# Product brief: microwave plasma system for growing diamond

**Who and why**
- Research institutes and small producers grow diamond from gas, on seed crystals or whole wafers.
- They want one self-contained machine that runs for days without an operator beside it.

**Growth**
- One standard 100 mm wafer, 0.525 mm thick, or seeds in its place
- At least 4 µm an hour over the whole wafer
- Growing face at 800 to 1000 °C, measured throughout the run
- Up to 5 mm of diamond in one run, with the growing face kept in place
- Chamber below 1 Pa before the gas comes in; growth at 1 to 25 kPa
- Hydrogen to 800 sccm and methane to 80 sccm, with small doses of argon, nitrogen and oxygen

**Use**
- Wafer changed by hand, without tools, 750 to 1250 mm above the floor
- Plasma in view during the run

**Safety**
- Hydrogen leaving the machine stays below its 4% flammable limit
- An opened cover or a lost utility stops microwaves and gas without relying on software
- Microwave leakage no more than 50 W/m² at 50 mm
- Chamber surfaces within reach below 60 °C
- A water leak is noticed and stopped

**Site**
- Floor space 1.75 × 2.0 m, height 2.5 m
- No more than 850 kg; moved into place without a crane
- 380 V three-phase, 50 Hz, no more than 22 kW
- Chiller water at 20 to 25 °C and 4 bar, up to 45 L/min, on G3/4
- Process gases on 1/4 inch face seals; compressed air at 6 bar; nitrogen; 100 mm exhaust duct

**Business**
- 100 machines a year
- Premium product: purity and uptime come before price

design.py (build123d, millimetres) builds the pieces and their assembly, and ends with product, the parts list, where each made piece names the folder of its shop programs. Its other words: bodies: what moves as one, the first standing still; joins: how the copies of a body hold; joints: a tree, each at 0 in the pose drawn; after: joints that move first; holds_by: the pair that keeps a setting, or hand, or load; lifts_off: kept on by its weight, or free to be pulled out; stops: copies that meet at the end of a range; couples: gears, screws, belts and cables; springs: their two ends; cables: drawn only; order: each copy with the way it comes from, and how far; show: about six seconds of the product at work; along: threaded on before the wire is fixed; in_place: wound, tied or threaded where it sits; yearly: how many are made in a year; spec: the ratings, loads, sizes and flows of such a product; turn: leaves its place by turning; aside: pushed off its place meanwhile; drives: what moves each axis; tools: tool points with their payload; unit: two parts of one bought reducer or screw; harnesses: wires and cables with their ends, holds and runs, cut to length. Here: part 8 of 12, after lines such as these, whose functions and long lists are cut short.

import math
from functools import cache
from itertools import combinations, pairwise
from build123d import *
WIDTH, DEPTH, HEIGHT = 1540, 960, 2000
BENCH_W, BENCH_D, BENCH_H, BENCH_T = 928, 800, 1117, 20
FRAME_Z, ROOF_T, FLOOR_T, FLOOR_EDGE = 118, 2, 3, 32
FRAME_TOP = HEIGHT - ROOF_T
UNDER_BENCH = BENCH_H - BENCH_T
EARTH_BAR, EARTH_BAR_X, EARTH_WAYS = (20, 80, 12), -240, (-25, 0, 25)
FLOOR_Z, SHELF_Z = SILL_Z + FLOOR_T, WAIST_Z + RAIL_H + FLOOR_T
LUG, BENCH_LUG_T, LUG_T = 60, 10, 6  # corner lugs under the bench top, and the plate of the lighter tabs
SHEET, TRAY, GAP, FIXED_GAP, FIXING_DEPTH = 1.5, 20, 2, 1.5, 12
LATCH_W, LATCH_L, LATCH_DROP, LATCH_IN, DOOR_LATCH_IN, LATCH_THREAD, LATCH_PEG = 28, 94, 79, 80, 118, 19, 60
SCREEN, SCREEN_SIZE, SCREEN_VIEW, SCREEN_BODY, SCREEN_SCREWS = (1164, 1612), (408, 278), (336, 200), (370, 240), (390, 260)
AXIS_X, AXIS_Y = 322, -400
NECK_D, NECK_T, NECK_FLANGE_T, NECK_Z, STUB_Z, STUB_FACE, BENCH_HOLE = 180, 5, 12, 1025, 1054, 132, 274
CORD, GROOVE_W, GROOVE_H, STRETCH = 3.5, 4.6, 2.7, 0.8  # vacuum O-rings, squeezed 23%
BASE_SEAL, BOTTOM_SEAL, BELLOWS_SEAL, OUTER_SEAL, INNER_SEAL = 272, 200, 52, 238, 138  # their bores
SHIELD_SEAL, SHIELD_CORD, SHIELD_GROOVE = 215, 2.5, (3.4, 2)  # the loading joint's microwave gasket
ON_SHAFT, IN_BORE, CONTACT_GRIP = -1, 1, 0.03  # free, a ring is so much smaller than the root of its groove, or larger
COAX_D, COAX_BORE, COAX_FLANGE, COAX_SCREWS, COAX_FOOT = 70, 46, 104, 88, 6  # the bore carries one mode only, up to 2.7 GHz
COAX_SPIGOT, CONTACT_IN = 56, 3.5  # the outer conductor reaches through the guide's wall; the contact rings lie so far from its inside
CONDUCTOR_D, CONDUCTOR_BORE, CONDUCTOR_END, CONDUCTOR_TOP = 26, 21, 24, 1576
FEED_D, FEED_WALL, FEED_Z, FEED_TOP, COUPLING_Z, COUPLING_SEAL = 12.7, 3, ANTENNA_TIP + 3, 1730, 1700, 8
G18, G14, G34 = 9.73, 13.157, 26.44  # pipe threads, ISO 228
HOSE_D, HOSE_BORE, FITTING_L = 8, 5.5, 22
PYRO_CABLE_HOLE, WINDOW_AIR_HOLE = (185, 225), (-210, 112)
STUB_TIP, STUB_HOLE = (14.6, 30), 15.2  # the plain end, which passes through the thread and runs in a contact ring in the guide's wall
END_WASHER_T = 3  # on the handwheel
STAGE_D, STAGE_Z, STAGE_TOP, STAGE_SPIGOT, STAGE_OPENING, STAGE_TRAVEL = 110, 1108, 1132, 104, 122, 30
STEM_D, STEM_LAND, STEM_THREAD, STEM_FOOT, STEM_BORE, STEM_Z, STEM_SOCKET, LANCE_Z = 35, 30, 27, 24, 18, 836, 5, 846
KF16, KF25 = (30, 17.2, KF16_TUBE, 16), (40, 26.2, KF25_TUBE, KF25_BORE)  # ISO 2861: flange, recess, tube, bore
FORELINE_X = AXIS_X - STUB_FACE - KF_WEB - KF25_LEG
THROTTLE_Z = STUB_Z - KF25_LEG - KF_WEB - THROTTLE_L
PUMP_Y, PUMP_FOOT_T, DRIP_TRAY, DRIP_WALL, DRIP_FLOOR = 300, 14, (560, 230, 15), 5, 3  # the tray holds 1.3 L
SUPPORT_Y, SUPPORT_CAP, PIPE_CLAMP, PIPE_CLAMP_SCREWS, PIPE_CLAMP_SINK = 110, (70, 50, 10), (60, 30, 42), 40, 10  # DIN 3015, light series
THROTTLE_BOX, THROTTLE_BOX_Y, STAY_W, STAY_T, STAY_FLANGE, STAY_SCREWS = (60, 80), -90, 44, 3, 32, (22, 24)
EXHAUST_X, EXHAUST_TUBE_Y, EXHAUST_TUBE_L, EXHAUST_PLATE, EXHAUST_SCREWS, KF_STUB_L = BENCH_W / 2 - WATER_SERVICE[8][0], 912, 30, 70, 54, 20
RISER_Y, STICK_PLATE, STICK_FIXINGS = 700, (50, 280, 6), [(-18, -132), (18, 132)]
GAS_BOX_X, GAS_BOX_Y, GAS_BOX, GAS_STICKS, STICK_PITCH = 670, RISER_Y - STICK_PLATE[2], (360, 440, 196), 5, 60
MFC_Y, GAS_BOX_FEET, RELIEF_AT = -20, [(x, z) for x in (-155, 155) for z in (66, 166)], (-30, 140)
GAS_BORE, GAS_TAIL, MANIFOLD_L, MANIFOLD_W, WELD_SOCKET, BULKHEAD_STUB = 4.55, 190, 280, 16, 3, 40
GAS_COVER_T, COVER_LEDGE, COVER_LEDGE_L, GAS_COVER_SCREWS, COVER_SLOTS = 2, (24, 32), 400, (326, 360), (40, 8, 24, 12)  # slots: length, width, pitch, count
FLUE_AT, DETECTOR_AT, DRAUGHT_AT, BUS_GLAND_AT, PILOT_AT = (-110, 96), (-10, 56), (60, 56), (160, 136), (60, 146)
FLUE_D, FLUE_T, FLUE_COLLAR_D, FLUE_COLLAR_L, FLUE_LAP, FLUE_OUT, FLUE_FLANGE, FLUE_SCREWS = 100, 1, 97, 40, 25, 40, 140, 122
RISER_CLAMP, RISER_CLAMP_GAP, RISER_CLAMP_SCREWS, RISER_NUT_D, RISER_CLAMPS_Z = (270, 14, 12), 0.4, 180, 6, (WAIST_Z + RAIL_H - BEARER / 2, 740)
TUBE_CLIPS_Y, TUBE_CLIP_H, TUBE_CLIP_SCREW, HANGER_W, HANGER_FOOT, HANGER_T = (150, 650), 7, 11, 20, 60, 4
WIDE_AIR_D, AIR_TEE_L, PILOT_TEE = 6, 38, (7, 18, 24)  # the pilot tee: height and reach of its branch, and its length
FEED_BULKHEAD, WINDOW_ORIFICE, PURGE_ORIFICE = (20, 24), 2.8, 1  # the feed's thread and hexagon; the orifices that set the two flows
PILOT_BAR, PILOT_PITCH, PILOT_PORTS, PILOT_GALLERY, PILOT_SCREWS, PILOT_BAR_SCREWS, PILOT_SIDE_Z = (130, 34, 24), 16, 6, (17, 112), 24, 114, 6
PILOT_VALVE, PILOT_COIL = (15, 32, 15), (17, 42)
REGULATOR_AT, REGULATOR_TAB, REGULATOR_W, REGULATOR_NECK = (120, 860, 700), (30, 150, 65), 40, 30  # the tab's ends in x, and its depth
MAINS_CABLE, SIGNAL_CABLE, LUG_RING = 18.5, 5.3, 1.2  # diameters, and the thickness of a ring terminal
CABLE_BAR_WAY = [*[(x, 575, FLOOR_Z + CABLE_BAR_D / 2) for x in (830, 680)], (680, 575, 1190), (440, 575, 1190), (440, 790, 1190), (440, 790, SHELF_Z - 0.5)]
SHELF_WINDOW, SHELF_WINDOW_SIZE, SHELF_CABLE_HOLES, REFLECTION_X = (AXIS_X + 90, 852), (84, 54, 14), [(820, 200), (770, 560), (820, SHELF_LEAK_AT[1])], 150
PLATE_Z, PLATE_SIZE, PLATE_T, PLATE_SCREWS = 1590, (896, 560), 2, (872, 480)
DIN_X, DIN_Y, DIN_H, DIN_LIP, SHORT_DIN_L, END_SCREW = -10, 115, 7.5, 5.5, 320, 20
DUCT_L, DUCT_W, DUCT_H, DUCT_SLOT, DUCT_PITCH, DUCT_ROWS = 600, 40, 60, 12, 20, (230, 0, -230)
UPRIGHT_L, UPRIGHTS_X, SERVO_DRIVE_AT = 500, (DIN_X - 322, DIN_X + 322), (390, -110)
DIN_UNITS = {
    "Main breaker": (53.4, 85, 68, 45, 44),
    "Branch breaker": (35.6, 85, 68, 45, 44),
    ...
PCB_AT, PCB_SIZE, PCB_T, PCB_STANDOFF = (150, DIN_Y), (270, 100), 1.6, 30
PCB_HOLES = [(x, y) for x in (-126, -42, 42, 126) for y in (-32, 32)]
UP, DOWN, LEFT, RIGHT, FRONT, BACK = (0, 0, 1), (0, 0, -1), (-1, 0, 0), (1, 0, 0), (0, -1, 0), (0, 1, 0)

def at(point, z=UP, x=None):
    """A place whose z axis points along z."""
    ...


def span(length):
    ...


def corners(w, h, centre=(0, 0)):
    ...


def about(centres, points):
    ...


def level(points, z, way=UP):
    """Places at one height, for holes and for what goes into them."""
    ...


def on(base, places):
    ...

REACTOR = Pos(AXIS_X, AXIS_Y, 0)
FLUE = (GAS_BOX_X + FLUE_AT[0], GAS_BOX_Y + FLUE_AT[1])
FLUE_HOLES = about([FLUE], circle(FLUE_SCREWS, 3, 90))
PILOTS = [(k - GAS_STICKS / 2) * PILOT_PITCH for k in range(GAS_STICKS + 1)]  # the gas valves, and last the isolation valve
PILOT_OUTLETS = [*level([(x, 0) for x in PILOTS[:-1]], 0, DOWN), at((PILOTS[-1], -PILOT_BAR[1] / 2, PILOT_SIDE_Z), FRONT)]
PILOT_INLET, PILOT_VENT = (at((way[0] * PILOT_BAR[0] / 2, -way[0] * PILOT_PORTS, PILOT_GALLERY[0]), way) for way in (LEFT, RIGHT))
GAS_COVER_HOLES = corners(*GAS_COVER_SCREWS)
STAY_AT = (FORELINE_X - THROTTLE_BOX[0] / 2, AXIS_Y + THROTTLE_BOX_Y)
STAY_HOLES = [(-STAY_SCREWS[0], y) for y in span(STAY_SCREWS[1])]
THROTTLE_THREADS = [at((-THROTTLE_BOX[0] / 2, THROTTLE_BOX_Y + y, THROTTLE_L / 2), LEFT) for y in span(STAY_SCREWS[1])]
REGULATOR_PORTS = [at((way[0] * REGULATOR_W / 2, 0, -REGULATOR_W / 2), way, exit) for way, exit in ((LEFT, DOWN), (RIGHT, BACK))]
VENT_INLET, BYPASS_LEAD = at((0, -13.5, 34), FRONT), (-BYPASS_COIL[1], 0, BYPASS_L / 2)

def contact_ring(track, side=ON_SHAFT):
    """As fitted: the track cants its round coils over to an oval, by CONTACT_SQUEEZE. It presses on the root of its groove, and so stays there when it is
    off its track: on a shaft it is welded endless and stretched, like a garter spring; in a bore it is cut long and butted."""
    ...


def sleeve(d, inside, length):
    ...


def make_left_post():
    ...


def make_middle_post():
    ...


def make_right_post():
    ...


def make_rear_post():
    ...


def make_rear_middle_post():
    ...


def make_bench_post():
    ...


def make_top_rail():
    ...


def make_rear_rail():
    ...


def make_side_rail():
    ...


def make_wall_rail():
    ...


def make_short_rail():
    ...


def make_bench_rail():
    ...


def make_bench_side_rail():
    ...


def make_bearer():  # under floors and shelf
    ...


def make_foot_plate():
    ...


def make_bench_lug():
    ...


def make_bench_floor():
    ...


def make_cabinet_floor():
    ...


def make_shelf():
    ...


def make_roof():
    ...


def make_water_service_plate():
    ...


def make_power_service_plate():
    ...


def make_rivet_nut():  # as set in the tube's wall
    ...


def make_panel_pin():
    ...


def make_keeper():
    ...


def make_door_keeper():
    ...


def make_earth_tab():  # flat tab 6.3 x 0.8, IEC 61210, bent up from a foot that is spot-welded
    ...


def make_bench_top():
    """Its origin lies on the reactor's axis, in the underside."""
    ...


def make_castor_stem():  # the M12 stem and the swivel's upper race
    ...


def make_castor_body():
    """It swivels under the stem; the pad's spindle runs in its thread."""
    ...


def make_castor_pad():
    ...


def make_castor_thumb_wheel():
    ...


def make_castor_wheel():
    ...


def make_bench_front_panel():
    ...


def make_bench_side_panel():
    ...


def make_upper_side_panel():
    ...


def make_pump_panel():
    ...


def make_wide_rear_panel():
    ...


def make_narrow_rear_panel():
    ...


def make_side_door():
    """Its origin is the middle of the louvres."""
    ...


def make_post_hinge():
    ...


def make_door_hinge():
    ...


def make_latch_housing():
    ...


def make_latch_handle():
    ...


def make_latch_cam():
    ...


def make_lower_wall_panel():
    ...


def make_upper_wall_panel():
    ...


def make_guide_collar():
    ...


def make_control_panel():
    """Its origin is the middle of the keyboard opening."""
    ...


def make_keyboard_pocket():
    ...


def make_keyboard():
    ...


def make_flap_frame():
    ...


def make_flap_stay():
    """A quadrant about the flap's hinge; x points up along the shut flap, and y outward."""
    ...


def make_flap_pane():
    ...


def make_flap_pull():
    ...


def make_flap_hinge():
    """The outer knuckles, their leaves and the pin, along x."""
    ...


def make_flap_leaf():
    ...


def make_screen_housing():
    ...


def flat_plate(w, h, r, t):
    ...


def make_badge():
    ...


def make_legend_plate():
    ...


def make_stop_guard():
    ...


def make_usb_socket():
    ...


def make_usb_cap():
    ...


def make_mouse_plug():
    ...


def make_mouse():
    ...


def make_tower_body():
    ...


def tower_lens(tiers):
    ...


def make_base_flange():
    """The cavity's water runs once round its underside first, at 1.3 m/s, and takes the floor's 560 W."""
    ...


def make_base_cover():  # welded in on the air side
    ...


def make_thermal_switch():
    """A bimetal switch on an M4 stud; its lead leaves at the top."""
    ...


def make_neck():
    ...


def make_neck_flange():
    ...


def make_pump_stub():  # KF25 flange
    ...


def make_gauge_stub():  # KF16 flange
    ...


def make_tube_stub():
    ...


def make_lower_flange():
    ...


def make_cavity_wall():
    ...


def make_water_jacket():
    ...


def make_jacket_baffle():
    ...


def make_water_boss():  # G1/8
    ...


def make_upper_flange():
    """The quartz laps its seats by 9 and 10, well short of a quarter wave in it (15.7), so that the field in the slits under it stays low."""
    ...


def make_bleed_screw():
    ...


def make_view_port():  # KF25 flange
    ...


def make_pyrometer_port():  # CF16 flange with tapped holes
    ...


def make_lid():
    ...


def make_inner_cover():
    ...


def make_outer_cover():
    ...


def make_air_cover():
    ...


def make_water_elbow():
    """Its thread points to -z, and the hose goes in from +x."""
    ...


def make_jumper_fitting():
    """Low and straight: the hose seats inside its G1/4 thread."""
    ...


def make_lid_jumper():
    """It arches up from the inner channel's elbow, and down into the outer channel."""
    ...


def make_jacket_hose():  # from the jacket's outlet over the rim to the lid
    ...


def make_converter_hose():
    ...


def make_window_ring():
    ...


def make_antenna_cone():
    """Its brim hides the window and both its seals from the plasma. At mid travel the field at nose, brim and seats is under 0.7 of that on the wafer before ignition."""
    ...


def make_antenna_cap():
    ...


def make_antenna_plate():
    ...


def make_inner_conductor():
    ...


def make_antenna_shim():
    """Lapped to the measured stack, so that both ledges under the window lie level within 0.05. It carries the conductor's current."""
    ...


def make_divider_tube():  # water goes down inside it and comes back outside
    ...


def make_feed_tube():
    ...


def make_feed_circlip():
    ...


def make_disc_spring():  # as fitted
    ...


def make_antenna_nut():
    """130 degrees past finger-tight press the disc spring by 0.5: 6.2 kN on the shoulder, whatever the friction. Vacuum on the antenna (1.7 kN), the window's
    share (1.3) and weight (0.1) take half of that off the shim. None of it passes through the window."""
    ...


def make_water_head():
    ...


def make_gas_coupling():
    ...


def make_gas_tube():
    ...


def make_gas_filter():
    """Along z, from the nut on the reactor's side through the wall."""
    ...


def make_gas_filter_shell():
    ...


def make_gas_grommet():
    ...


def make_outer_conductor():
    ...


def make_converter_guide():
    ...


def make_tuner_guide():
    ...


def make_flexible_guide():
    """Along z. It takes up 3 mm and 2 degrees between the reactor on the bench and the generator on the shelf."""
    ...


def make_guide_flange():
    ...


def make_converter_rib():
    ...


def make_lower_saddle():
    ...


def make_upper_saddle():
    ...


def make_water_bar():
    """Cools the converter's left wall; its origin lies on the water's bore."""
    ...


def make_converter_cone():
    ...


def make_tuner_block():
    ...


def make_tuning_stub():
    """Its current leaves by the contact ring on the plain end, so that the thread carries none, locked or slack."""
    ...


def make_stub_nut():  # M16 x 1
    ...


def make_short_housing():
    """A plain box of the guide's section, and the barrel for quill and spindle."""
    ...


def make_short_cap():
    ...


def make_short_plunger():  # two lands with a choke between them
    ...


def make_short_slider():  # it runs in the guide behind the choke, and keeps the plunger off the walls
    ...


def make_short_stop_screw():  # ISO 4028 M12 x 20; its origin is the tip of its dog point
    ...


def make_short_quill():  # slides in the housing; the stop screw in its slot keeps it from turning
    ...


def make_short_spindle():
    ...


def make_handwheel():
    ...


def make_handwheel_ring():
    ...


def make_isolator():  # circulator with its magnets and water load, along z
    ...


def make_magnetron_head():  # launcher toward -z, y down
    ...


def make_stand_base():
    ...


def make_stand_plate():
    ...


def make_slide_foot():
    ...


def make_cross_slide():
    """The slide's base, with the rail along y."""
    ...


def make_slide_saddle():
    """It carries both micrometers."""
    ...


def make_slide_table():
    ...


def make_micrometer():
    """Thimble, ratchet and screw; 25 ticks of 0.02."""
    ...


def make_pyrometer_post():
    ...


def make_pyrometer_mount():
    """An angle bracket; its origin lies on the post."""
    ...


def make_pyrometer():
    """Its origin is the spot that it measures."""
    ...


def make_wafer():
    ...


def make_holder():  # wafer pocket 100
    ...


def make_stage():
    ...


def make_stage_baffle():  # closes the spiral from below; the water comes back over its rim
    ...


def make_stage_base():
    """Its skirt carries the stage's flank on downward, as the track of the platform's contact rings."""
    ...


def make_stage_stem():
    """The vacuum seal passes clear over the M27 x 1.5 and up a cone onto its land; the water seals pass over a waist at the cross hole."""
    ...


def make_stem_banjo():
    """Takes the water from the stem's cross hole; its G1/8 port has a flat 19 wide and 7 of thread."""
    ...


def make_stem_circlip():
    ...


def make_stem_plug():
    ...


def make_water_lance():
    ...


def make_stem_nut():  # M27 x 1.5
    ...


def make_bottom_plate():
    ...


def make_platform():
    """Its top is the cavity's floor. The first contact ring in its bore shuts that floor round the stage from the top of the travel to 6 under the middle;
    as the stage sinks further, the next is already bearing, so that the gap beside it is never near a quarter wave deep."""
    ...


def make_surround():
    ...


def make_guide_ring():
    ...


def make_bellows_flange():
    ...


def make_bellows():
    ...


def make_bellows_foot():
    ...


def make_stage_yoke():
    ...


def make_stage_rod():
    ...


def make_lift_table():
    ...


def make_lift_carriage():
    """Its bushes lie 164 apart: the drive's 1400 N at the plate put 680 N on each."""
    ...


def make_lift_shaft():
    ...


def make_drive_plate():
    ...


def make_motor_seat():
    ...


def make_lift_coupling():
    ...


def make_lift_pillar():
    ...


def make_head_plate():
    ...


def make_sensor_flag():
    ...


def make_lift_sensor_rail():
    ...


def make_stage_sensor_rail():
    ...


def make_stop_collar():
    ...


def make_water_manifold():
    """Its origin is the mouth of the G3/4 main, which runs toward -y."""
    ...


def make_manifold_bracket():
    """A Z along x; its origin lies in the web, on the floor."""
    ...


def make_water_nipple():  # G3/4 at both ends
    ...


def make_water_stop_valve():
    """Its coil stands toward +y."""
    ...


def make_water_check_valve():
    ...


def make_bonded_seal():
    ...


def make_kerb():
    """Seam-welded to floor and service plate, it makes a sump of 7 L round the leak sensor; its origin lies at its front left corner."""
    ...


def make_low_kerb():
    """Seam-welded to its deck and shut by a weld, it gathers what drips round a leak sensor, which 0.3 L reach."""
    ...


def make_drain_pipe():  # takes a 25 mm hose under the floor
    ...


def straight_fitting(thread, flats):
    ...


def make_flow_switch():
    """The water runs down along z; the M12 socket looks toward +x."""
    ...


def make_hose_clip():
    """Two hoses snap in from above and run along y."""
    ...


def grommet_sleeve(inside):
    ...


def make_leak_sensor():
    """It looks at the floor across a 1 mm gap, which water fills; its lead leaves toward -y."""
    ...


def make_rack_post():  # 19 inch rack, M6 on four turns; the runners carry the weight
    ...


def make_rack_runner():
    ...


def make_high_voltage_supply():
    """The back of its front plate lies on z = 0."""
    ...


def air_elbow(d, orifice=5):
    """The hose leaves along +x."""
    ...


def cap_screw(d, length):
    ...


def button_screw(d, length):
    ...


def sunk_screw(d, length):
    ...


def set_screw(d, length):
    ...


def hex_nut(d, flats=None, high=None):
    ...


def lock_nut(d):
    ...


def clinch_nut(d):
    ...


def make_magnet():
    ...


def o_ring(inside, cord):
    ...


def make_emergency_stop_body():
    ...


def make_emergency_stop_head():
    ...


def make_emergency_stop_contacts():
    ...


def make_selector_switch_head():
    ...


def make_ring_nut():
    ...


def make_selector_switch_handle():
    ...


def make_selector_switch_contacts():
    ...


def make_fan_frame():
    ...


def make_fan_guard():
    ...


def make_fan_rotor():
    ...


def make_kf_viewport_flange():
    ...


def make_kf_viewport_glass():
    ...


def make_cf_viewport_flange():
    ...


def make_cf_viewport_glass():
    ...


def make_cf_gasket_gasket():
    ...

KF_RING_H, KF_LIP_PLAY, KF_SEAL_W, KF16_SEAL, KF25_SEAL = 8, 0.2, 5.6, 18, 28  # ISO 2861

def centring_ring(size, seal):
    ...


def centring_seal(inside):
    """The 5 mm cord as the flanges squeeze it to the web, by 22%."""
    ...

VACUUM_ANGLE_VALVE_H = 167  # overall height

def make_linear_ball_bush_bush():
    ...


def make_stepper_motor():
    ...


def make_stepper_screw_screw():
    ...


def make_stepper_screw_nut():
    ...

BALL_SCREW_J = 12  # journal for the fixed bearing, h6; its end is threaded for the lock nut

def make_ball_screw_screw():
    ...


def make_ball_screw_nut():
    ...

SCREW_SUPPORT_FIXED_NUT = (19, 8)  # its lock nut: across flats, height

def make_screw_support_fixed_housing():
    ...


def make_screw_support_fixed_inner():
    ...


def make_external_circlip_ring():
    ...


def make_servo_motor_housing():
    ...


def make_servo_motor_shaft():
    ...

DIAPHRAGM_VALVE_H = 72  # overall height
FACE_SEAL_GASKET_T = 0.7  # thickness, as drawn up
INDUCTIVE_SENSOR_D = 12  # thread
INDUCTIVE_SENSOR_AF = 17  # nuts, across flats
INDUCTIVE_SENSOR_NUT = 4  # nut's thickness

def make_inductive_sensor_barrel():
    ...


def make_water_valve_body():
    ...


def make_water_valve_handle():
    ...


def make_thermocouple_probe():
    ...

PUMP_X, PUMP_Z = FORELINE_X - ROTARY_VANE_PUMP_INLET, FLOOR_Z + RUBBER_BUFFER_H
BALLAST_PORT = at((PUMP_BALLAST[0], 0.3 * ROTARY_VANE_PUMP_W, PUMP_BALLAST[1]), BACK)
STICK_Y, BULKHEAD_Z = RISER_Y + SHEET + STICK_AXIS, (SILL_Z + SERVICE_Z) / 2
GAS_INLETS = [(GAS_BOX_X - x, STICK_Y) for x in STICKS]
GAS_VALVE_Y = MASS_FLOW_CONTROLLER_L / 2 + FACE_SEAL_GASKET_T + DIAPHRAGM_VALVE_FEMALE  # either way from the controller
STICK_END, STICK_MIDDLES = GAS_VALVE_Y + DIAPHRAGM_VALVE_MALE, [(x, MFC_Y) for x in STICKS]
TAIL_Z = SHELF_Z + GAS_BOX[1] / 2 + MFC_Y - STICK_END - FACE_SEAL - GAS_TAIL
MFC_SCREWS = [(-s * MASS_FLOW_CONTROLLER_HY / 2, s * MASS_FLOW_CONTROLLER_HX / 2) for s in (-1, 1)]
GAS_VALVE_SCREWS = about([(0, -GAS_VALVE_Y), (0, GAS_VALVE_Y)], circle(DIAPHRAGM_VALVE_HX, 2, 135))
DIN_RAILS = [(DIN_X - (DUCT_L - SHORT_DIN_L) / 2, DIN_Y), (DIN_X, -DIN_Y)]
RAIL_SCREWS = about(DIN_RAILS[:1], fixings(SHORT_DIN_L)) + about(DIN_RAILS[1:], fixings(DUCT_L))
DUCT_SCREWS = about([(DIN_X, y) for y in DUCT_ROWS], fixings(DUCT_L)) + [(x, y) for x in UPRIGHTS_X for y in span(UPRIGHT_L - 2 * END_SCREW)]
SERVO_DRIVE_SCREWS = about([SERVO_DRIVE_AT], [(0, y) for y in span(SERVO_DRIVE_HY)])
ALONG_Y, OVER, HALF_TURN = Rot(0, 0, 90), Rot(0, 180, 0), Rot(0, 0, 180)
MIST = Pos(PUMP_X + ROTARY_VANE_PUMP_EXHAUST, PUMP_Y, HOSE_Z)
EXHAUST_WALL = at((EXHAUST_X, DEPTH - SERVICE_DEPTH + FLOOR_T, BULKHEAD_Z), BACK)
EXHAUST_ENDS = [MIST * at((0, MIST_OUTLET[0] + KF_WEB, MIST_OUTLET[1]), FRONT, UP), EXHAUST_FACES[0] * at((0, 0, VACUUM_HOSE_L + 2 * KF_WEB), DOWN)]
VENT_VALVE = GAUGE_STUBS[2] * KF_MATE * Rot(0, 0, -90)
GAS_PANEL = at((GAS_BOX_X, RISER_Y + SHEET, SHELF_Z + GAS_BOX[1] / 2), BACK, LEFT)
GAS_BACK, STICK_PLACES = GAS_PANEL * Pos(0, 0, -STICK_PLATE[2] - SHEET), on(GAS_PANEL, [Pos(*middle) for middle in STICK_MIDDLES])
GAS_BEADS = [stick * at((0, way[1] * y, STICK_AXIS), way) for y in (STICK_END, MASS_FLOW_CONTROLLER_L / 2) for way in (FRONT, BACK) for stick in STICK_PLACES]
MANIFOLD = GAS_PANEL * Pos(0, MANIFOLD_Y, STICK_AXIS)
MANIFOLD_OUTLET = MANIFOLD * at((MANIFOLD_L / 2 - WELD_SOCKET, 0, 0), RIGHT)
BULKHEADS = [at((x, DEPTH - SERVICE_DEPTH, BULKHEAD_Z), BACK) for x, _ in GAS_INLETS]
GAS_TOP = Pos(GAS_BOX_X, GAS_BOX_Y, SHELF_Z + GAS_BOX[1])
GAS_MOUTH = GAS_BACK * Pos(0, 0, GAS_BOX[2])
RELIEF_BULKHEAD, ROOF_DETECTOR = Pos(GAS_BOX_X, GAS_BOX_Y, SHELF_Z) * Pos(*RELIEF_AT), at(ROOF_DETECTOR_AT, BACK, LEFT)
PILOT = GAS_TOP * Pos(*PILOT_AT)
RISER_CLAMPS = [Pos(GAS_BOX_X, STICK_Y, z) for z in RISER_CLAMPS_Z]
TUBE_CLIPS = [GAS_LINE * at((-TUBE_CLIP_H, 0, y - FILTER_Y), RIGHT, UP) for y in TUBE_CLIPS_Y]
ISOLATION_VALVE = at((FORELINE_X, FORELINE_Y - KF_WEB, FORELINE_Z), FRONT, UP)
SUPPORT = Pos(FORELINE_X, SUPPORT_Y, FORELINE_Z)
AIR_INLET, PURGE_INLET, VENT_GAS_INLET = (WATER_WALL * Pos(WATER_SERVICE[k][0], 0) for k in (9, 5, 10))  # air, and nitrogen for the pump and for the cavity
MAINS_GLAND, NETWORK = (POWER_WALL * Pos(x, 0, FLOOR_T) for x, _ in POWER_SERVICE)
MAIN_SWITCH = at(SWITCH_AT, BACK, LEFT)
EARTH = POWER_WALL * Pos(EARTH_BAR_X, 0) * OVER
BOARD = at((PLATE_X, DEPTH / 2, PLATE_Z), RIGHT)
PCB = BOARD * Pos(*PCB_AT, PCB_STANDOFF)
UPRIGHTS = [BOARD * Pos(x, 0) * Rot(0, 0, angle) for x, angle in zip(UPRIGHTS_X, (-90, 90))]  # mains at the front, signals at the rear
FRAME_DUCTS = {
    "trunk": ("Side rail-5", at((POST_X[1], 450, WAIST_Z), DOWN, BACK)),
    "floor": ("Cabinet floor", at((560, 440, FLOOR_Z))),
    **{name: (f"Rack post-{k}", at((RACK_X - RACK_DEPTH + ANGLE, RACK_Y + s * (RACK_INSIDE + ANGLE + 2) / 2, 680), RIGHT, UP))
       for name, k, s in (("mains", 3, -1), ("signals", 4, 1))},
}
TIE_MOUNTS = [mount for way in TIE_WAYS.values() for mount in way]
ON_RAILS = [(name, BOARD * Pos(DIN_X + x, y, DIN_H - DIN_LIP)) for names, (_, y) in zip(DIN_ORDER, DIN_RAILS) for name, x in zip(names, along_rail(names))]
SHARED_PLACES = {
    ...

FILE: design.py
    "Pipe clamp screw": [SUPPORT * Pos(x, 0, PIPE_CLAMP[2] / 2 - PIPE_CLAMP_SINK) for x in span(PIPE_CLAMP_SCREWS)],
    "Throttle stay": [Pos(*STAY_AT, UNDER_BENCH)],
    "Stay screw": level(about([STAY_AT], STAY_HOLES), UNDER_BENCH - STAY_T, DOWN)
    + [Pos(FORELINE_X, AXIS_Y, THROTTLE_Z) * thread * Pos(0, 0, STAY_T) for thread in THROTTLE_THREADS],
    "Mist filter": [MIST],
    "Exhaust pipe": [Pos(EXHAUST_ENDS[0].position)],
    "Exhaust tube": [at((EXHAUST_X, EXHAUST_TUBE_Y, BULKHEAD_Z), BACK)],
    "Exhaust plate": [EXHAUST_WALL],
    "Exhaust screw": on(EXHAUST_WALL, level(corners(EXHAUST_SCREWS, EXHAUST_SCREWS), FLOOR_T)),
    "Exhaust nut": on(EXHAUST_WALL, level(corners(EXHAUST_SCREWS, EXHAUST_SCREWS), -FLOOR_T, DOWN)),
    # Pilot air
    "Feed bulkhead": [AIR_INLET],
    "Feed bulkhead nut": [AIR_INLET * Pos(0, 0, FLOOR_T)],
    "Purge flow switch": [PURGE_INLET * OVER],
    "Air bulkhead": [VENT_GAS_INLET],
    "Air bulkhead nut": [bulkhead * Pos(0, 0, FLOOR_T) for bulkhead in (PURGE_INLET, VENT_GAS_INLET)],
    "Regulator tab, Air regulator": [Pos(*REGULATOR_AT)],
    "Regulator nut": [Pos(*REGULATOR_AT) * Pos(0, 0, LUG_T)],
    "Air tee": [Pos(*REGULATOR_AT) * REGULATOR_PORTS[1]],
    "Air flow switch": [Pos(*REGULATOR_AT) * REGULATOR_PORTS[1] * Pos(0, 0, AIR_TEE_L)],
    "Purge valve": [Pos(PUMP_X, PUMP_Y, PUMP_Z) * BALLAST_PORT],
    "Pilot manifold": [PILOT],
    "Pilot manifold screw": on(PILOT, level([(x, 0) for x in span(PILOT_BAR_SCREWS)], -SHEET, DOWN)),
    "Pilot valve": [PILOT * Pos(x, 0, PILOT_BAR[2]) for x in PILOTS],
    "Pilot valve screw": [PILOT * Pos(x, y, PILOT_BAR[2] + PILOT_VALVE[2]) for x in PILOTS for y in span(PILOT_SCREWS)],
    "Pilot fitting": [*on(PILOT, PILOT_OUTLETS), *[stick * Pos(0, -GAS_VALVE_Y, DIAPHRAGM_VALVE_H) for stick in STICK_PLACES[::-1]],
                      ISOLATION_VALVE * Pos(0, 0, VACUUM_ANGLE_VALVE_H), PILOT * PILOT_INLET, VENT_VALVE * VENT_INLET],
    "Pilot tee": [stick * Pos(0, GAS_VALVE_Y, DIAPHRAGM_VALVE_H) * Rot(0, 0, -55) for stick in STICK_PLACES[::-1]],
    "Silencer": [PILOT * PILOT_VENT],
    # Mains entry
    "Mains gland": [MAINS_GLAND],
    "Mains gland nut": [MAINS_GLAND * at((0, 0, -FLOOR_T), DOWN)],
    "Switch bracket, Main switch plate, Main switch handle, Main switch contacts": [MAIN_SWITCH],
    "Main switch nut": [MAIN_SWITCH * Pos(0, 0, -FLOOR_T)],
    "Network socket": [NETWORK],
    "Network nut": [NETWORK * Pos(0, 0, -FLOOR_T)],
    "Earth bar": [EARTH],
    "Earth lug screw": [EARTH * Pos(0, y, EARTH_BAR[2] + LUG_RING) for y in EARTH_WAYS],
    "Shelf grommet": [Pos(*SHELF_WINDOW, SHELF_Z)],
    "Cable bar": [Pos(*CABLE_BAR_WAY[0])],
    "Cable sleeve": [REACTOR * Pos(*PYRO_CABLE_HOLE, BENCH_H), *level(SHELF_CABLE_HOLES, SHELF_Z), REACTOR * Pos(*WINDOW_AIR_HOLE, BENCH_H)],
    # Gas box and electrical plate
    "Gas box": [GAS_BACK * OVER],
    "Gas box screw": level(about([(GAS_BOX_X, GAS_BOX_Y)], GAS_BOX_FEET), SHELF_Z + SHEET),
    "Stick plate": STICK_PLACES,
    "Stick screw": on(GAS_PANEL, level(about(STICK_MIDDLES, STICK_FIXINGS), 0)),
    "Flow controller": [stick * ALONG_Y for stick in STICK_PLACES],
    "Flow controller screw": on(GAS_PANEL, level(about(STICK_MIDDLES, MFC_SCREWS), -STICK_PLATE[2], DOWN)),
    "Gas valve": [stick * Pos(0, s * GAS_VALVE_Y) * Rot(0, 0, -90 * s) for s in (-1, 1) for stick in STICK_PLACES],
    "Gas valve screw": on(GAS_PANEL, level(about(STICK_MIDDLES, GAS_VALVE_SCREWS), -STICK_PLATE[2], DOWN)),
    "Gas gasket": GAS_BEADS,
    "Gas gland": [bead * Pos(0, 0, FACE_SEAL_GASKET_T) for bead in GAS_BEADS[:2 * GAS_STICKS]],
    "Gas manifold": [MANIFOLD],
    "Gas tail": [*level(GAS_INLETS, TAIL_Z), MANIFOLD_OUTLET],
    "Gas riser": level(GAS_INLETS, BULKHEAD_Z),
    "Mixed gas tube": [Pos((MANIFOLD_OUTLET * Pos(0, 0, GAS_TAIL)).position)],
    "Gas bulkhead": BULKHEADS,
    "Gas bulkhead nut": [bulkhead * Pos(0, 0, FLOOR_T) for bulkhead in BULKHEADS],
    "Cover ledge": [GAS_MOUTH * Rot(0, 0, a) * Pos(GAS_BOX[0] / 2 - SHEET, 0) for a in (0, 180)],
    "Gas box cover": [GAS_MOUTH],
    "Gas cover screw": on(GAS_MOUTH, level(GAS_COVER_HOLES, GAS_COVER_T)),
    "Flue collar": [GAS_TOP * Pos(*FLUE_AT)],
    "Flue": [GAS_TOP * Pos(*FLUE_AT, FLUE_COLLAR_L - FLUE_LAP)],
    "Flue flange": [Pos(*FLUE, HEIGHT)],
    "Flue screw": level(FLUE_HOLES, HEIGHT + GAS_COVER_T),
    "Flue nut": level(FLUE_HOLES, FRAME_TOP, DOWN),
    "Hydrogen detector": [GAS_TOP * Pos(*DETECTOR_AT), ROOF_DETECTOR],
    "Detector tab": [ROOF_DETECTOR],
    "Detector nut": on(GAS_TOP, level([DETECTOR_AT], -SHEET, DOWN)) + [ROOF_DETECTOR * at((0, 0, -HANGER_T), DOWN)],
    "Draught switch": [GAS_TOP * Pos(*DRAUGHT_AT)],
    "Draught switch nut": on(GAS_TOP, level([DRAUGHT_AT], -SHEET, DOWN)),
    "Bus gland": [GAS_TOP * Pos(*BUS_GLAND_AT)],
    "Bus gland nut": on(GAS_TOP, level([BUS_GLAND_AT], -SHEET, DOWN)),
    "Riser clamp": [clamp * Rot(0, 0, a) for a in (180, 0) for clamp in RISER_CLAMPS],
    "Riser clamp screw": [clamp * at((x, STICK_Y - RISER_Y, 0), BACK) for clamp in RISER_CLAMPS for x in span(RISER_CLAMP_SCREWS)],
    "Riser nut": [at((GAS_BOX_X + x, RISER_Y, RISER_CLAMPS_Z[0]), BACK) for x in span(RISER_CLAMP_SCREWS)],
    "Riser stay": [at((GAS_BOX_X, RISER_Y, RISER_CLAMPS_Z[1]), BACK, LEFT)],
    "Tube hanger": [clip * Pos(0, TUBE_CLIP_SCREW) for clip in TUBE_CLIPS],
    "Tube clip": TUBE_CLIPS,
    "Tube clip screw": [clip * Pos(0, TUBE_CLIP_SCREW, 4) for clip in TUBE_CLIPS],
    "Electrical plate": [BOARD * Pos(0, 0, -PLATE_T) * OVER],
    "Plate screw": on(BOARD, level(corners(*PLATE_SCREWS), 0)),
    "Short DIN rail": [BOARD * Pos(*DIN_RAILS[0])],
    "DIN rail": [BOARD * Pos(*DIN_RAILS[1])],

    "Wiring duct, Duct cover": [BOARD * Pos(DIN_X, y) for y in DUCT_ROWS] + [place for _, place in FRAME_DUCTS.values()],
    "Upright duct, Upright duct cover": UPRIGHTS,
    "Interlock board": [PCB],
    "Board standoff": on(PCB, level(PCB_HOLES, -PCB_STANDOFF)),
    "Board screw": on(PCB, level(PCB_HOLES, PCB_T)),
    "Rail screw": on(BOARD, level(RAIL_SCREWS, 1) + level(DUCT_SCREWS, 2) + level(SERVO_DRIVE_SCREWS, 3)),
    "Servo drive": [BOARD * Pos(*SERVO_DRIVE_AT)],
    "Tie mount": [place for _, place in TIE_MOUNTS],
    **{name: [place for unit, place in ON_RAILS if unit == name] for name in DIN_UNITS},
}
PLACES = {name: places for together, places in SHARED_PLACES.items() for name in together.split(", ")}
# Standard parts of one size are one line of the parts list, with these uses
USES = {
    "Button screw M3x6": "Collar screw, Board screw",
    "Button screw M4x6": "Screen screw, Rail screw",
    "Button screw M4x8": "Gas cover screw, Flue screw, Tube clip screw, Pilot manifold screw, Leak sensor screw, Slider screw",
    "Button screw M4x12": "Earth screw, Tower screw",
    "Button screw M4x35": "Fan screw, Riser clamp screw",
    "Button screw M6x10": "Rack screw, Gas box screw, Earth lug screw",
    "Button screw M6x16": "Panel screw, Plate screw",
    "Cap screw M3x20": "Stepper fixing, Pilot valve screw, Stepper nut screw",
    "Cap screw M4x12": "Hose clip screw, Stick screw",
    "Cap screw M4x16": "Collar pinch screw, Hub pinch screw, Short screw, Sight screw",
    "Cap screw M5x12": "Handwheel screw, Sensor rail screw, Stay screw, Bush screw, Manifold screw",
    "Cap screw M5x20": "Bellows screw, Ball nut screw, Motor screw",
    "Cap screw M6x12": "Magnetron screw, Bracket screw, Exhaust screw",
    "Cap screw M6x20": "Cone screw, Generator screw, Conductor screw",
    "Cap screw M6x40": "Stand screw, Pipe clamp screw",
    "Cap screw M8x20": "Cavity screw, Floor screw, Shaft screw, Bench screw",
    "Cap screw M8x35": "Base screw, Table screw, Pillar screw",
    "Cap screw M8x40": "Lid screw, Head plate screw",
    "Set screw M4x6": "Head set screw, Mount set screw",
    "Sunk screw M4x10": "Short cap screw, Flow controller screw",
    "Sunk screw M5x20": "Antenna screw, Slide screw, Saddle screw",
    "Clinch nut M4": "Tower nut, Flue nut",
    "Clinch nut M6": "Shelf nut, Floor nut, Exhaust nut",
    "Ring nut": "Stop button nut, Selector nut, Main switch nut, USB nut, Network nut",
    "Lock nut M20": "Detector nut, Feed bulkhead nut",
    "Thin nut": "Sensor nut, Draught switch nut, Air bulkhead nut, Guard nut, Relief bulkhead nut",
    "Earth tab": "Sill tab, Panel tab",
    "Water seal": "Conductor seal, Banjo seal",
}
NUMBERS = {}
for fastener, uses in USES.items():
    PLACES[fastener] = []
    for use in uses.split(", "):
        NUMBERS.update({f"{use}-{k}": f"{fastener}-{len(PLACES[fastener]) + k}" for k in range(1, len(PLACES[use]) + 1)})
        PLACES[fastener] += PLACES[use]


def placed(name, piece):
    return [place * piece for place in PLACES[name]]


if __name__ == "__main__":
    assembly = Compound(children=[
        *placed("Left post", make_left_post()),  # Left post
        *placed("Middle post", make_middle_post()),  # Middle post
        *placed("Right post", make_right_post()),  # Right post
        *placed("Rear post", make_rear_post()),  # Rear post
        *placed("Rear middle post", make_rear_middle_post()),  # Rear middle post
        *placed("Bench post", make_bench_post()),  # Bench post
        *placed("Top rail", make_top_rail()),  # Top rail
        *placed("Rear rail", make_rear_rail()),  # Rear rail
        *placed("Side rail", make_side_rail()),  # Side rail
        *placed("Wall rail", make_wall_rail()),  # Wall rail
        *placed("Short rail", make_short_rail()),  # Short rail
        *placed("Bench rail", make_bench_rail()),  # Bench rail
        *placed("Bench side rail", make_bench_side_rail()),  # Bench side rail
        *placed("Bearer", make_bearer()),  # Bearer
        *placed("Foot plate", make_foot_plate()),  # Foot plate
        *placed("Bench lug", make_bench_lug()),  # Bench lug
        *placed("Bench floor", make_bench_floor()),  # Bench floor
        *placed("Cabinet floor", make_cabinet_floor()),  # Cabinet floor
        *placed("Shelf", make_shelf()),  # Shelf
        *placed("Roof", make_roof()),  # Roof
        *placed("Water service plate", make_water_service_plate()),  # Water service plate
        *placed("Power service plate", make_power_service_plate()),  # Power service plate
        *placed("Panel pin", make_panel_pin()),  # Panel pin
        *placed("Keeper", make_keeper()),  # Keeper
        *placed("Door keeper", make_door_keeper()),  # Door keeper
        *placed("Rack post", make_rack_post()),  # Rack post
        *placed("Rack runner", make_rack_runner()),  # Rack runner
        *placed("Bench top", make_bench_top()),  # Bench top
        *placed("Rivet nut", make_rivet_nut()),  # Rivet nut
        *placed("Castor stem", make_castor_stem()),  # Castor stem
        *placed("Castor body", make_castor_body()),  # Castor body
        *placed("Castor pad", make_castor_pad()),  # Castor pad
        *placed("Castor thumb wheel", make_castor_thumb_wheel()),  # Castor thumb wheel
        *placed("Castor wheel", make_castor_wheel()),  # Castor wheel
        *placed("Bench front panel", make_bench_front_panel()),  # Bench front panel
        *placed("Bench side panel", make_bench_side_panel()),  # Bench side panel
        *placed("Upper side panel", make_upper_side_panel()),  # Upper side panel
        *placed("Pump panel", make_pump_panel()),  # Pump panel
        *placed("Wide rear panel", make_wide_rear_panel()),  # Wide rear panel
        *placed("Narrow rear panel", make_narrow_rear_panel()),  # Narrow rear panel
        *placed("Side door", make_side_door()),  # Side door
        *placed("Lower wall panel", make_lower_wall_panel()),  # Lower wall panel
        *placed("Upper wall panel", make_upper_wall_panel()),  # Upper wall panel
        *placed("Control panel", make_control_panel()),  # Control panel
        *placed("Keyboard pocket", make_keyboard_pocket()),  # Keyboard pocket
        *placed("Guide collar", make_guide_collar()),  # Guide collar
        *placed("Latch housing", make_latch_housing()),  # Latch housing
        *placed("Latch nut", hex_nut(LATCH_THREAD, 24, 5)),  # Latch nut
        *placed("Latch handle", make_latch_handle()),  # Latch handle
        *placed("Latch cam", make_latch_cam()),  # Latch cam
        *placed("Post hinge", make_post_hinge()),  # Post hinge
        *placed("Door hinge", make_door_hinge()),  # Door hinge
        *placed("Fan frame", make_fan_frame()),  # Fan frame
        *placed("Fan rotor", make_fan_rotor()),  # Fan rotor
        *placed("Fan guard", make_fan_guard()),  # Fan guard
        *placed("Button screw M4x35", button_screw(4, 35)),  # Button screw M4x35
        *placed("Fan nut", lock_nut(4)),  # Fan nut
        *placed("Earth tab", make_earth_tab()),  # Earth tab
        *placed("Button screw M4x12", button_screw(4, 12)),  # Button screw M4x12
        *placed("Earth nut", hex_nut(4)),  # Earth nut
        *placed("Button screw M3x6", button_screw(3, 6)),  # Button screw M3x6
        *placed("Button screw M6x16", button_screw(6, 16)),  # Button screw M6x16
        *placed("Flap frame", make_flap_frame()),  # Flap frame
        *placed("Flap stay", make_flap_stay()),  # Flap stay
        *placed("Flap pane", make_flap_pane()),  # Flap pane
        *placed("Badge", make_badge()),  # Badge
        *placed("Legend plate", make_legend_plate()),  # Legend plate
        *placed("Keyboard", make_keyboard()),  # Keyboard
        *placed("Flap pull", make_flap_pull()),  # Flap pull
        *placed("Flap magnet", make_magnet()),  # Flap magnet
        *placed("Flap hinge", make_flap_hinge()),  # Flap hinge
        *placed("Flap leaf", make_flap_leaf()),  # Flap leaf
        *placed("Screen housing", make_screen_housing()),  # Screen housing
        *placed("Screen glass", flat_plate(*SCREEN_VIEW, 1, 1.4)),  # Screen glass
        *placed("Stop guard", make_stop_guard()),  # Stop guard
        *placed("Stop button body", make_emergency_stop_body()),  # Stop button body
        *placed("Stop button head", make_emergency_stop_head()),  # Stop button head
        *placed("Stop button contacts", make_emergency_stop_contacts()),  # Stop button contacts
        *placed("Selector head", make_selector_switch_head()),  # Selector head
        *placed("Selector handle", make_selector_switch_handle()),  # Selector handle
        *placed("Ring nut", make_ring_nut()),  # Ring nut
        *placed("Selector contacts", make_selector_switch_contacts()),  # Selector contacts
        *placed("USB socket", make_usb_socket()),  # USB socket
        *placed("USB cap", make_usb_cap()),  # USB cap
        *placed("Mouse", make_mouse()),  # Mouse
        *placed("Mouse plug", make_mouse_plug()),  # Mouse plug
        *placed("Tower body", make_tower_body()),  # Tower body
        *placed("Tower green lens", tower_lens(1)),  # Tower green lens
        *placed("Tower frosted lens", tower_lens(2)),  # Tower frosted lens
        *placed("Flap leaf screw", sunk_screw(3, 8)),  # Flap leaf screw
        *placed("Flap hinge screw", button_screw(3, 5)),  # Flap hinge screw
        *placed("Button screw M4x6", button_screw(4, 6)),  # Button screw M4x6
        *placed("Clinch nut M4", clinch_nut(4)),  # Clinch nut M4
        *placed("Clinch nut M6", clinch_nut(6)),  # Clinch nut M6
        *placed("Base flange", make_base_flange()),  # Base flange
        *placed("Base cover", make_base_cover()),  # Base cover
        *placed("Neck", make_neck()),  # Neck
        *placed("Neck flange", make_neck_flange()),  # Neck flange
        *placed("Pump stub", make_pump_stub()),  # Pump stub
        *placed("Gauge stub", make_gauge_stub()),  # Gauge stub
        *placed("Tube stub", make_tube_stub()),  # Tube stub
        *placed("Lower flange", make_lower_flange()),  # Lower flange
        *placed("Cavity wall", make_cavity_wall()),  # Cavity wall
        *placed("Water jacket", make_water_jacket()),  # Water jacket
        *placed("Water boss", make_water_boss()),  # Water boss
        *placed("Jacket baffle", make_jacket_baffle()),  # Jacket baffle
        *placed("Upper flange", make_upper_flange()),  # Upper flange
        *placed("Bleed screw", make_bleed_screw()),  # Bleed screw
        *placed("View port", make_view_port()),  # View port
        *placed("Pyrometer port", make_pyrometer_port()),  # Pyrometer port
        *placed("Lid", make_lid()),  # Lid
        *placed("Inner cover", make_inner_cover()),  # Inner cover
        *placed("Outer cover", make_outer_cover()),  # Outer cover
        *placed("Air cover", make_air_cover()),  # Air cover
        *placed("Viewport flange", make_kf_viewport_flange()),  # Viewport flange
        *placed("Viewport glass", make_kf_viewport_glass()),  # Viewport glass
        *placed("Sight flange", make_cf_viewport_flange()),  # Sight flange
        *placed("Sight glass", make_cf_viewport_glass()),  # Sight glass
        *placed("Copper gasket", make_cf_gasket_gasket()),  # Copper gasket
        *placed("Water elbow", make_water_elbow()),  # Water elbow
        *placed("Jumper fitting", make_jumper_fitting()),  # Jumper fitting
        *placed("Window elbow", air_elbow(WIDE_AIR_D, WINDOW_ORIFICE)),  # Window elbow
        *placed("Lid jumper", make_lid_jumper()),  # Lid jumper
        *placed("Converter hose", make_converter_hose()),  # Converter hose
        *placed("Jacket hose", make_jacket_hose()),  # Jacket hose
        *placed("Base seal", o_ring(BASE_SEAL, CORD)),  # Base seal
        *placed("Cap screw M8x20", cap_screw(8, 20)),  # Cap screw M8x20
        *placed("Cap screw M8x35", cap_screw(8, 35)),  # Cap screw M8x35
        *placed("Cap screw M8x40", cap_screw(8, 40)),  # Cap screw M8x40
        *placed("Window ring", make_window_ring()),  # Window ring
        *placed("Antenna cone", make_antenna_cone()),  # Antenna cone
        *placed("Antenna cap", make_antenna_cap()),  # Antenna cap
        *placed("Antenna plate", make_antenna_plate()),  # Antenna plate
        *placed("Inner conductor", make_inner_conductor()),  # Inner conductor
        *placed("Antenna nut", make_antenna_nut()),  # Antenna nut
        *placed("Disc spring", make_disc_spring()),  # Disc spring
        *placed("Antenna shim", make_antenna_shim()),  # Antenna shim
        *placed("Divider tube", make_divider_tube()),  # Divider tube
        *placed("Water head", make_water_head()),  # Water head
        *placed("Feed tube", make_feed_tube()),  # Feed tube
        *placed("Gas tube", make_gas_tube()),  # Gas tube
        *placed("Gas coupling", make_gas_coupling()),  # Gas coupling
        *placed("Gas filter", make_gas_filter()),  # Gas filter
        *placed("Gas filter shell", make_gas_filter_shell()),  # Gas filter shell
        *placed("Gas grommet", make_gas_grommet()),  # Gas grommet
        *placed("Outer window seal", o_ring(OUTER_SEAL, CORD)),  # Outer window seal
        *placed("Inner window seal", o_ring(INNER_SEAL, CORD)),  # Inner window seal
        *placed("Water seal", o_ring(CONDUCTOR_END, 2)),  # Water seal
        *placed("Feed seal", o_ring(FEED_D, 2)),  # Feed seal
        *placed("Sunk screw M5x20", sunk_screw(5, 20)),  # Sunk screw M5x20
        *placed("Feed circlip", make_feed_circlip()),  # Feed circlip
        *placed("Set screw M4x6", set_screw(4, 6)),  # Set screw M4x6
        *placed("Converter guide", make_converter_guide()),  # Converter guide
        *placed("Tuner guide", make_tuner_guide()),  # Tuner guide
        *placed("Flexible guide", make_flexible_guide()),  # Flexible guide
        *placed("Guide flange", make_guide_flange()),  # Guide flange
        *placed("Tuner block", make_tuner_block()),  # Tuner block
        *placed("Water bar", make_water_bar()),  # Water bar
        *placed("Converter rib", make_converter_rib()),  # Converter rib
        *placed("Lower saddle", make_lower_saddle()),  # Lower saddle
        *placed("Upper saddle", make_upper_saddle()),  # Upper saddle
        *placed("Converter cone", make_converter_cone()),  # Converter cone
        *placed("Short housing", make_short_housing()),  # Short housing
        *placed("Outer conductor", make_outer_conductor()),  # Outer conductor
        *placed("Coax contact ring", contact_ring(COAX_SPIGOT)),  # Coax contact ring
        *placed("Cone contact ring", contact_ring(COAX_BORE)),  # Cone contact ring
        *placed("Tuning stub", make_tuning_stub()),  # Tuning stub
        *placed("Stub nut", make_stub_nut()),  # Stub nut
        *placed("Stub contact ring", contact_ring(STUB_TIP[0], IN_BORE)),  # Stub contact ring
        *placed("Short plunger", make_short_plunger()),  # Short plunger
        *placed("Short quill", make_short_quill()),  # Short quill
        *placed("Short spindle", make_short_spindle()),  # Short spindle
        *placed("Isolator", make_isolator()),  # Isolator
        *placed("Magnetron head", make_magnetron_head()),  # Magnetron head
        *placed("High voltage supply", make_high_voltage_supply()),  # High voltage supply
        *placed("Spindle inner ring", sleeve(17.1, 12, 8)),  # Spindle inner ring
        *placed("Spindle outer ring", sleeve(28, 17.2, 8)),  # Spindle outer ring
        *placed("Short cap", make_short_cap()),  # Short cap
        *placed("Handwheel ring", make_handwheel_ring()),  # Handwheel ring
        *placed("Handwheel", make_handwheel()),  # Handwheel
        *placed("Handwheel washer", sleeve(20, 5.3, END_WASHER_T)),  # Handwheel washer
        *placed("Tie bolt", cap_screw(8, 75)),  # Tie bolt
        *placed("Cap screw M6x20", cap_screw(6, 20)),  # Cap screw M6x20
        *placed("Flange screw", cap_screw(6, 30)),  # Flange screw
        *placed("Flange nut", hex_nut(6)),  # Flange nut
        *placed("Cap screw M6x12", cap_screw(6, 12)),  # Cap screw M6x12
        *placed("Cap screw M4x16", cap_screw(4, 16)),  # Cap screw M4x16
        *placed("Short slider", make_short_slider()),  # Short slider
        *placed("Short stop screw", make_short_stop_screw()),  # Short stop screw
        *placed("Sunk screw M4x10", sunk_screw(4, 10)),  # Sunk screw M4x10
        *placed("Cap screw M5x12", cap_screw(5, 12)),  # Cap screw M5x12
        *placed("Button screw M6x10", button_screw(6, 10)),  # Button screw M6x10
        *placed("Stand base", make_stand_base()),  # Stand base
        *placed("Stand plate", make_stand_plate()),  # Stand plate
        *placed("Pyrometer post", make_pyrometer_post()),  # Pyrometer post
        *placed("Pyrometer mount", make_pyrometer_mount()),  # Pyrometer mount
        *placed("Slide foot", make_slide_foot()),  # Slide foot
        *placed("Cross slide", make_cross_slide()),  # Cross slide
        *placed("Slide saddle", make_slide_saddle()),  # Slide saddle
        *placed("Slide table", make_slide_table()),  # Slide table
        *placed("Micrometer", make_micrometer()),  # Micrometer
        *placed("Pyrometer", make_pyrometer()),  # Pyrometer
        *placed("Cap screw M6x40", cap_screw(6, 40)),  # Cap screw M6x40
        *placed("Pyrometer screw", cap_screw(5, 60)),  # Pyrometer screw
        *placed("Wafer", make_wafer()),  # Wafer
        *placed("Holder", make_holder()),  # Holder
        *placed("Surround", make_surround()),  # Surround
        *placed("Stage", make_stage()),  # Stage
        *placed("Stage base", make_stage_base()),  # Stage base
        *placed("Stage baffle", make_stage_baffle()),  # Stage baffle
        *placed("Stem plug", make_stem_plug()),  # Stem plug
        *placed("Water lance", make_water_lance()),  # Water lance
        *placed("Bottom plate", make_bottom_plate()),  # Bottom plate
        *placed("Platform", make_platform()),  # Platform
        *placed("Bellows flange", make_bellows_flange()),  # Bellows flange
        *placed("Bellows foot", make_bellows_foot()),  # Bellows foot
        *placed("Stage stem", make_stage_stem()),  # Stage stem
        *placed("Stem nut", make_stem_nut()),  # Stem nut
        *placed("Stem banjo", make_stem_banjo()),  # Stem banjo
        *placed("Stem circlip", make_stem_circlip()),  # Stem circlip
        *placed("Stage contact ring", contact_ring(STAGE_D, IN_BORE)),  # Stage contact ring
        *placed("Rim contact ring", contact_ring(NECK_D)),  # Rim contact ring
        *placed("Bellows", make_bellows()),  # Bellows
        *placed("Guide ring", make_guide_ring()),  # Guide ring
        *placed("Bottom seal", o_ring(BOTTOM_SEAL, CORD)),  # Bottom seal
        *placed("Shield gasket", o_ring(SHIELD_SEAL, SHIELD_CORD)),  # Shield gasket
        *placed("Thermal switch", make_thermal_switch()),  # Thermal switch
        *placed("Bellows seal", o_ring(BELLOWS_SEAL, CORD)),  # Bellows seal
        *placed("Stem seal", o_ring(STEM_LAND, CORD)),  # Stem seal
        *placed("Cap screw M5x20", cap_screw(5, 20)),  # Cap screw M5x20
        *placed("Stage yoke", make_stage_yoke()),  # Stage yoke
        *placed("Lift table", make_lift_table()),  # Lift table
        *placed("Lift carriage", make_lift_carriage()),  # Lift carriage
        *placed("Drive plate", make_drive_plate()),  # Drive plate
        *placed("Motor seat", make_motor_seat()),  # Motor seat
        *placed("Head plate", make_head_plate()),  # Head plate
        *placed("Lift pillar", make_lift_pillar()),  # Lift pillar
        *placed("Stage rod", make_stage_rod()),  # Stage rod
        *placed("Lift shaft", make_lift_shaft()),  # Lift shaft
        *placed("Ball bush", make_linear_ball_bush_bush()),  # Ball bush
        *placed("Stop collar", make_stop_collar()),  # Stop collar
        *placed("Stepper motor", make_stepper_motor()),  # Stepper motor
        *placed("Stepper screw", make_stepper_screw_screw()),  # Stepper screw
        *placed("Stepper nut", make_stepper_screw_nut()),  # Stepper nut
        *placed("Ball screw", make_ball_screw_screw()),  # Ball screw
        *placed("Ball nut", make_ball_screw_nut()),  # Ball nut
        *placed("Screw support", make_screw_support_fixed_housing()),  # Screw support
        *placed("Screw support rings", make_screw_support_fixed_inner()),  # Screw support rings
        *placed("Support nut", hex_nut(BALL_SCREW_J, *SCREW_SUPPORT_FIXED_NUT)),  # Support nut
        *placed("Lift coupling", make_lift_coupling()),  # Lift coupling
        *placed("Top circlip", make_external_circlip_ring()),  # Top circlip
        *placed("Lift motor", make_servo_motor_housing()),  # Lift motor
        *placed("Lift motor shaft", make_servo_motor_shaft()),  # Lift motor shaft
        *placed("Top inner ring", sleeve(15.1, 10, 8)),  # Top inner ring
        *placed("Top outer ring", sleeve(26, 15.2, 8)),  # Top outer ring
        *placed("Cap screw M3x20", cap_screw(3, 20)),  # Cap screw M3x20
        *placed("Support screw", cap_screw(4, 20)),  # Support screw
        *placed("Motor seat screw", cap_screw(5, 30)),  # Motor seat screw
        *placed("Sensor flag", make_sensor_flag()),  # Sensor flag
        *placed("Flag screw", button_screw(3, 10)),  # Flag screw
        *placed("Lift sensor rail", make_lift_sensor_rail()),  # Lift sensor rail
        *placed("Stage sensor rail", make_stage_sensor_rail()),  # Stage sensor rail
        *placed("Limit sensor", make_inductive_sensor_barrel()),  # Limit sensor
        *placed("Thin nut", hex_nut(INDUCTIVE_SENSOR_D, INDUCTIVE_SENSOR_AF, INDUCTIVE_SENSOR_NUT)),  # Thin nut
        *placed("Water manifold", make_water_manifold()),  # Water manifold
        *placed("Manifold bracket", make_manifold_bracket()),  # Manifold bracket
        *placed("Water nipple", make_water_nipple()),  # Water nipple
        *placed("Water stop valve", make_water_stop_valve()),  # Water stop valve
        *placed("Water check valve", make_water_check_valve()),  # Water check valve
        *placed("Bonded seal", make_bonded_seal()),  # Bonded seal
        *placed("Kerb", make_kerb()),  # Kerb
        *placed("Low kerb", make_low_kerb()),  # Low kerb
        *placed("Drain pipe", make_drain_pipe()),  # Drain pipe
        *placed("Water probe", make_thermocouple_probe()),  # Water probe
        *placed("Leak sensor", make_leak_sensor()),  # Leak sensor
        *placed("Water valve body", make_water_valve_body()),  # Water valve body
        *placed("Water valve handle", make_water_valve_handle()),  # Water valve handle
        *placed("Flow switch", make_flow_switch()),  # Flow switch
        *placed("Manifold fitting", straight_fitting(G14, 17)),  # Manifold fitting
        *placed("Water fitting", straight_fitting(G18, 13)),  # Water fitting
        *placed("Hose clip", make_hose_clip()),  # Hose clip
        *placed("Cap screw M4x12", cap_screw(4, 12)),  # Cap screw M4x12
        *placed("Hose sleeve", grommet_sleeve(HOSE_D)),  # Hose sleeve
        *placed("KF25 ring", centring_ring(KF25, KF25_SEAL)),  # KF25 ring
        *placed("KF25 seal", centring_seal(KF25_SEAL)),  # KF25 seal
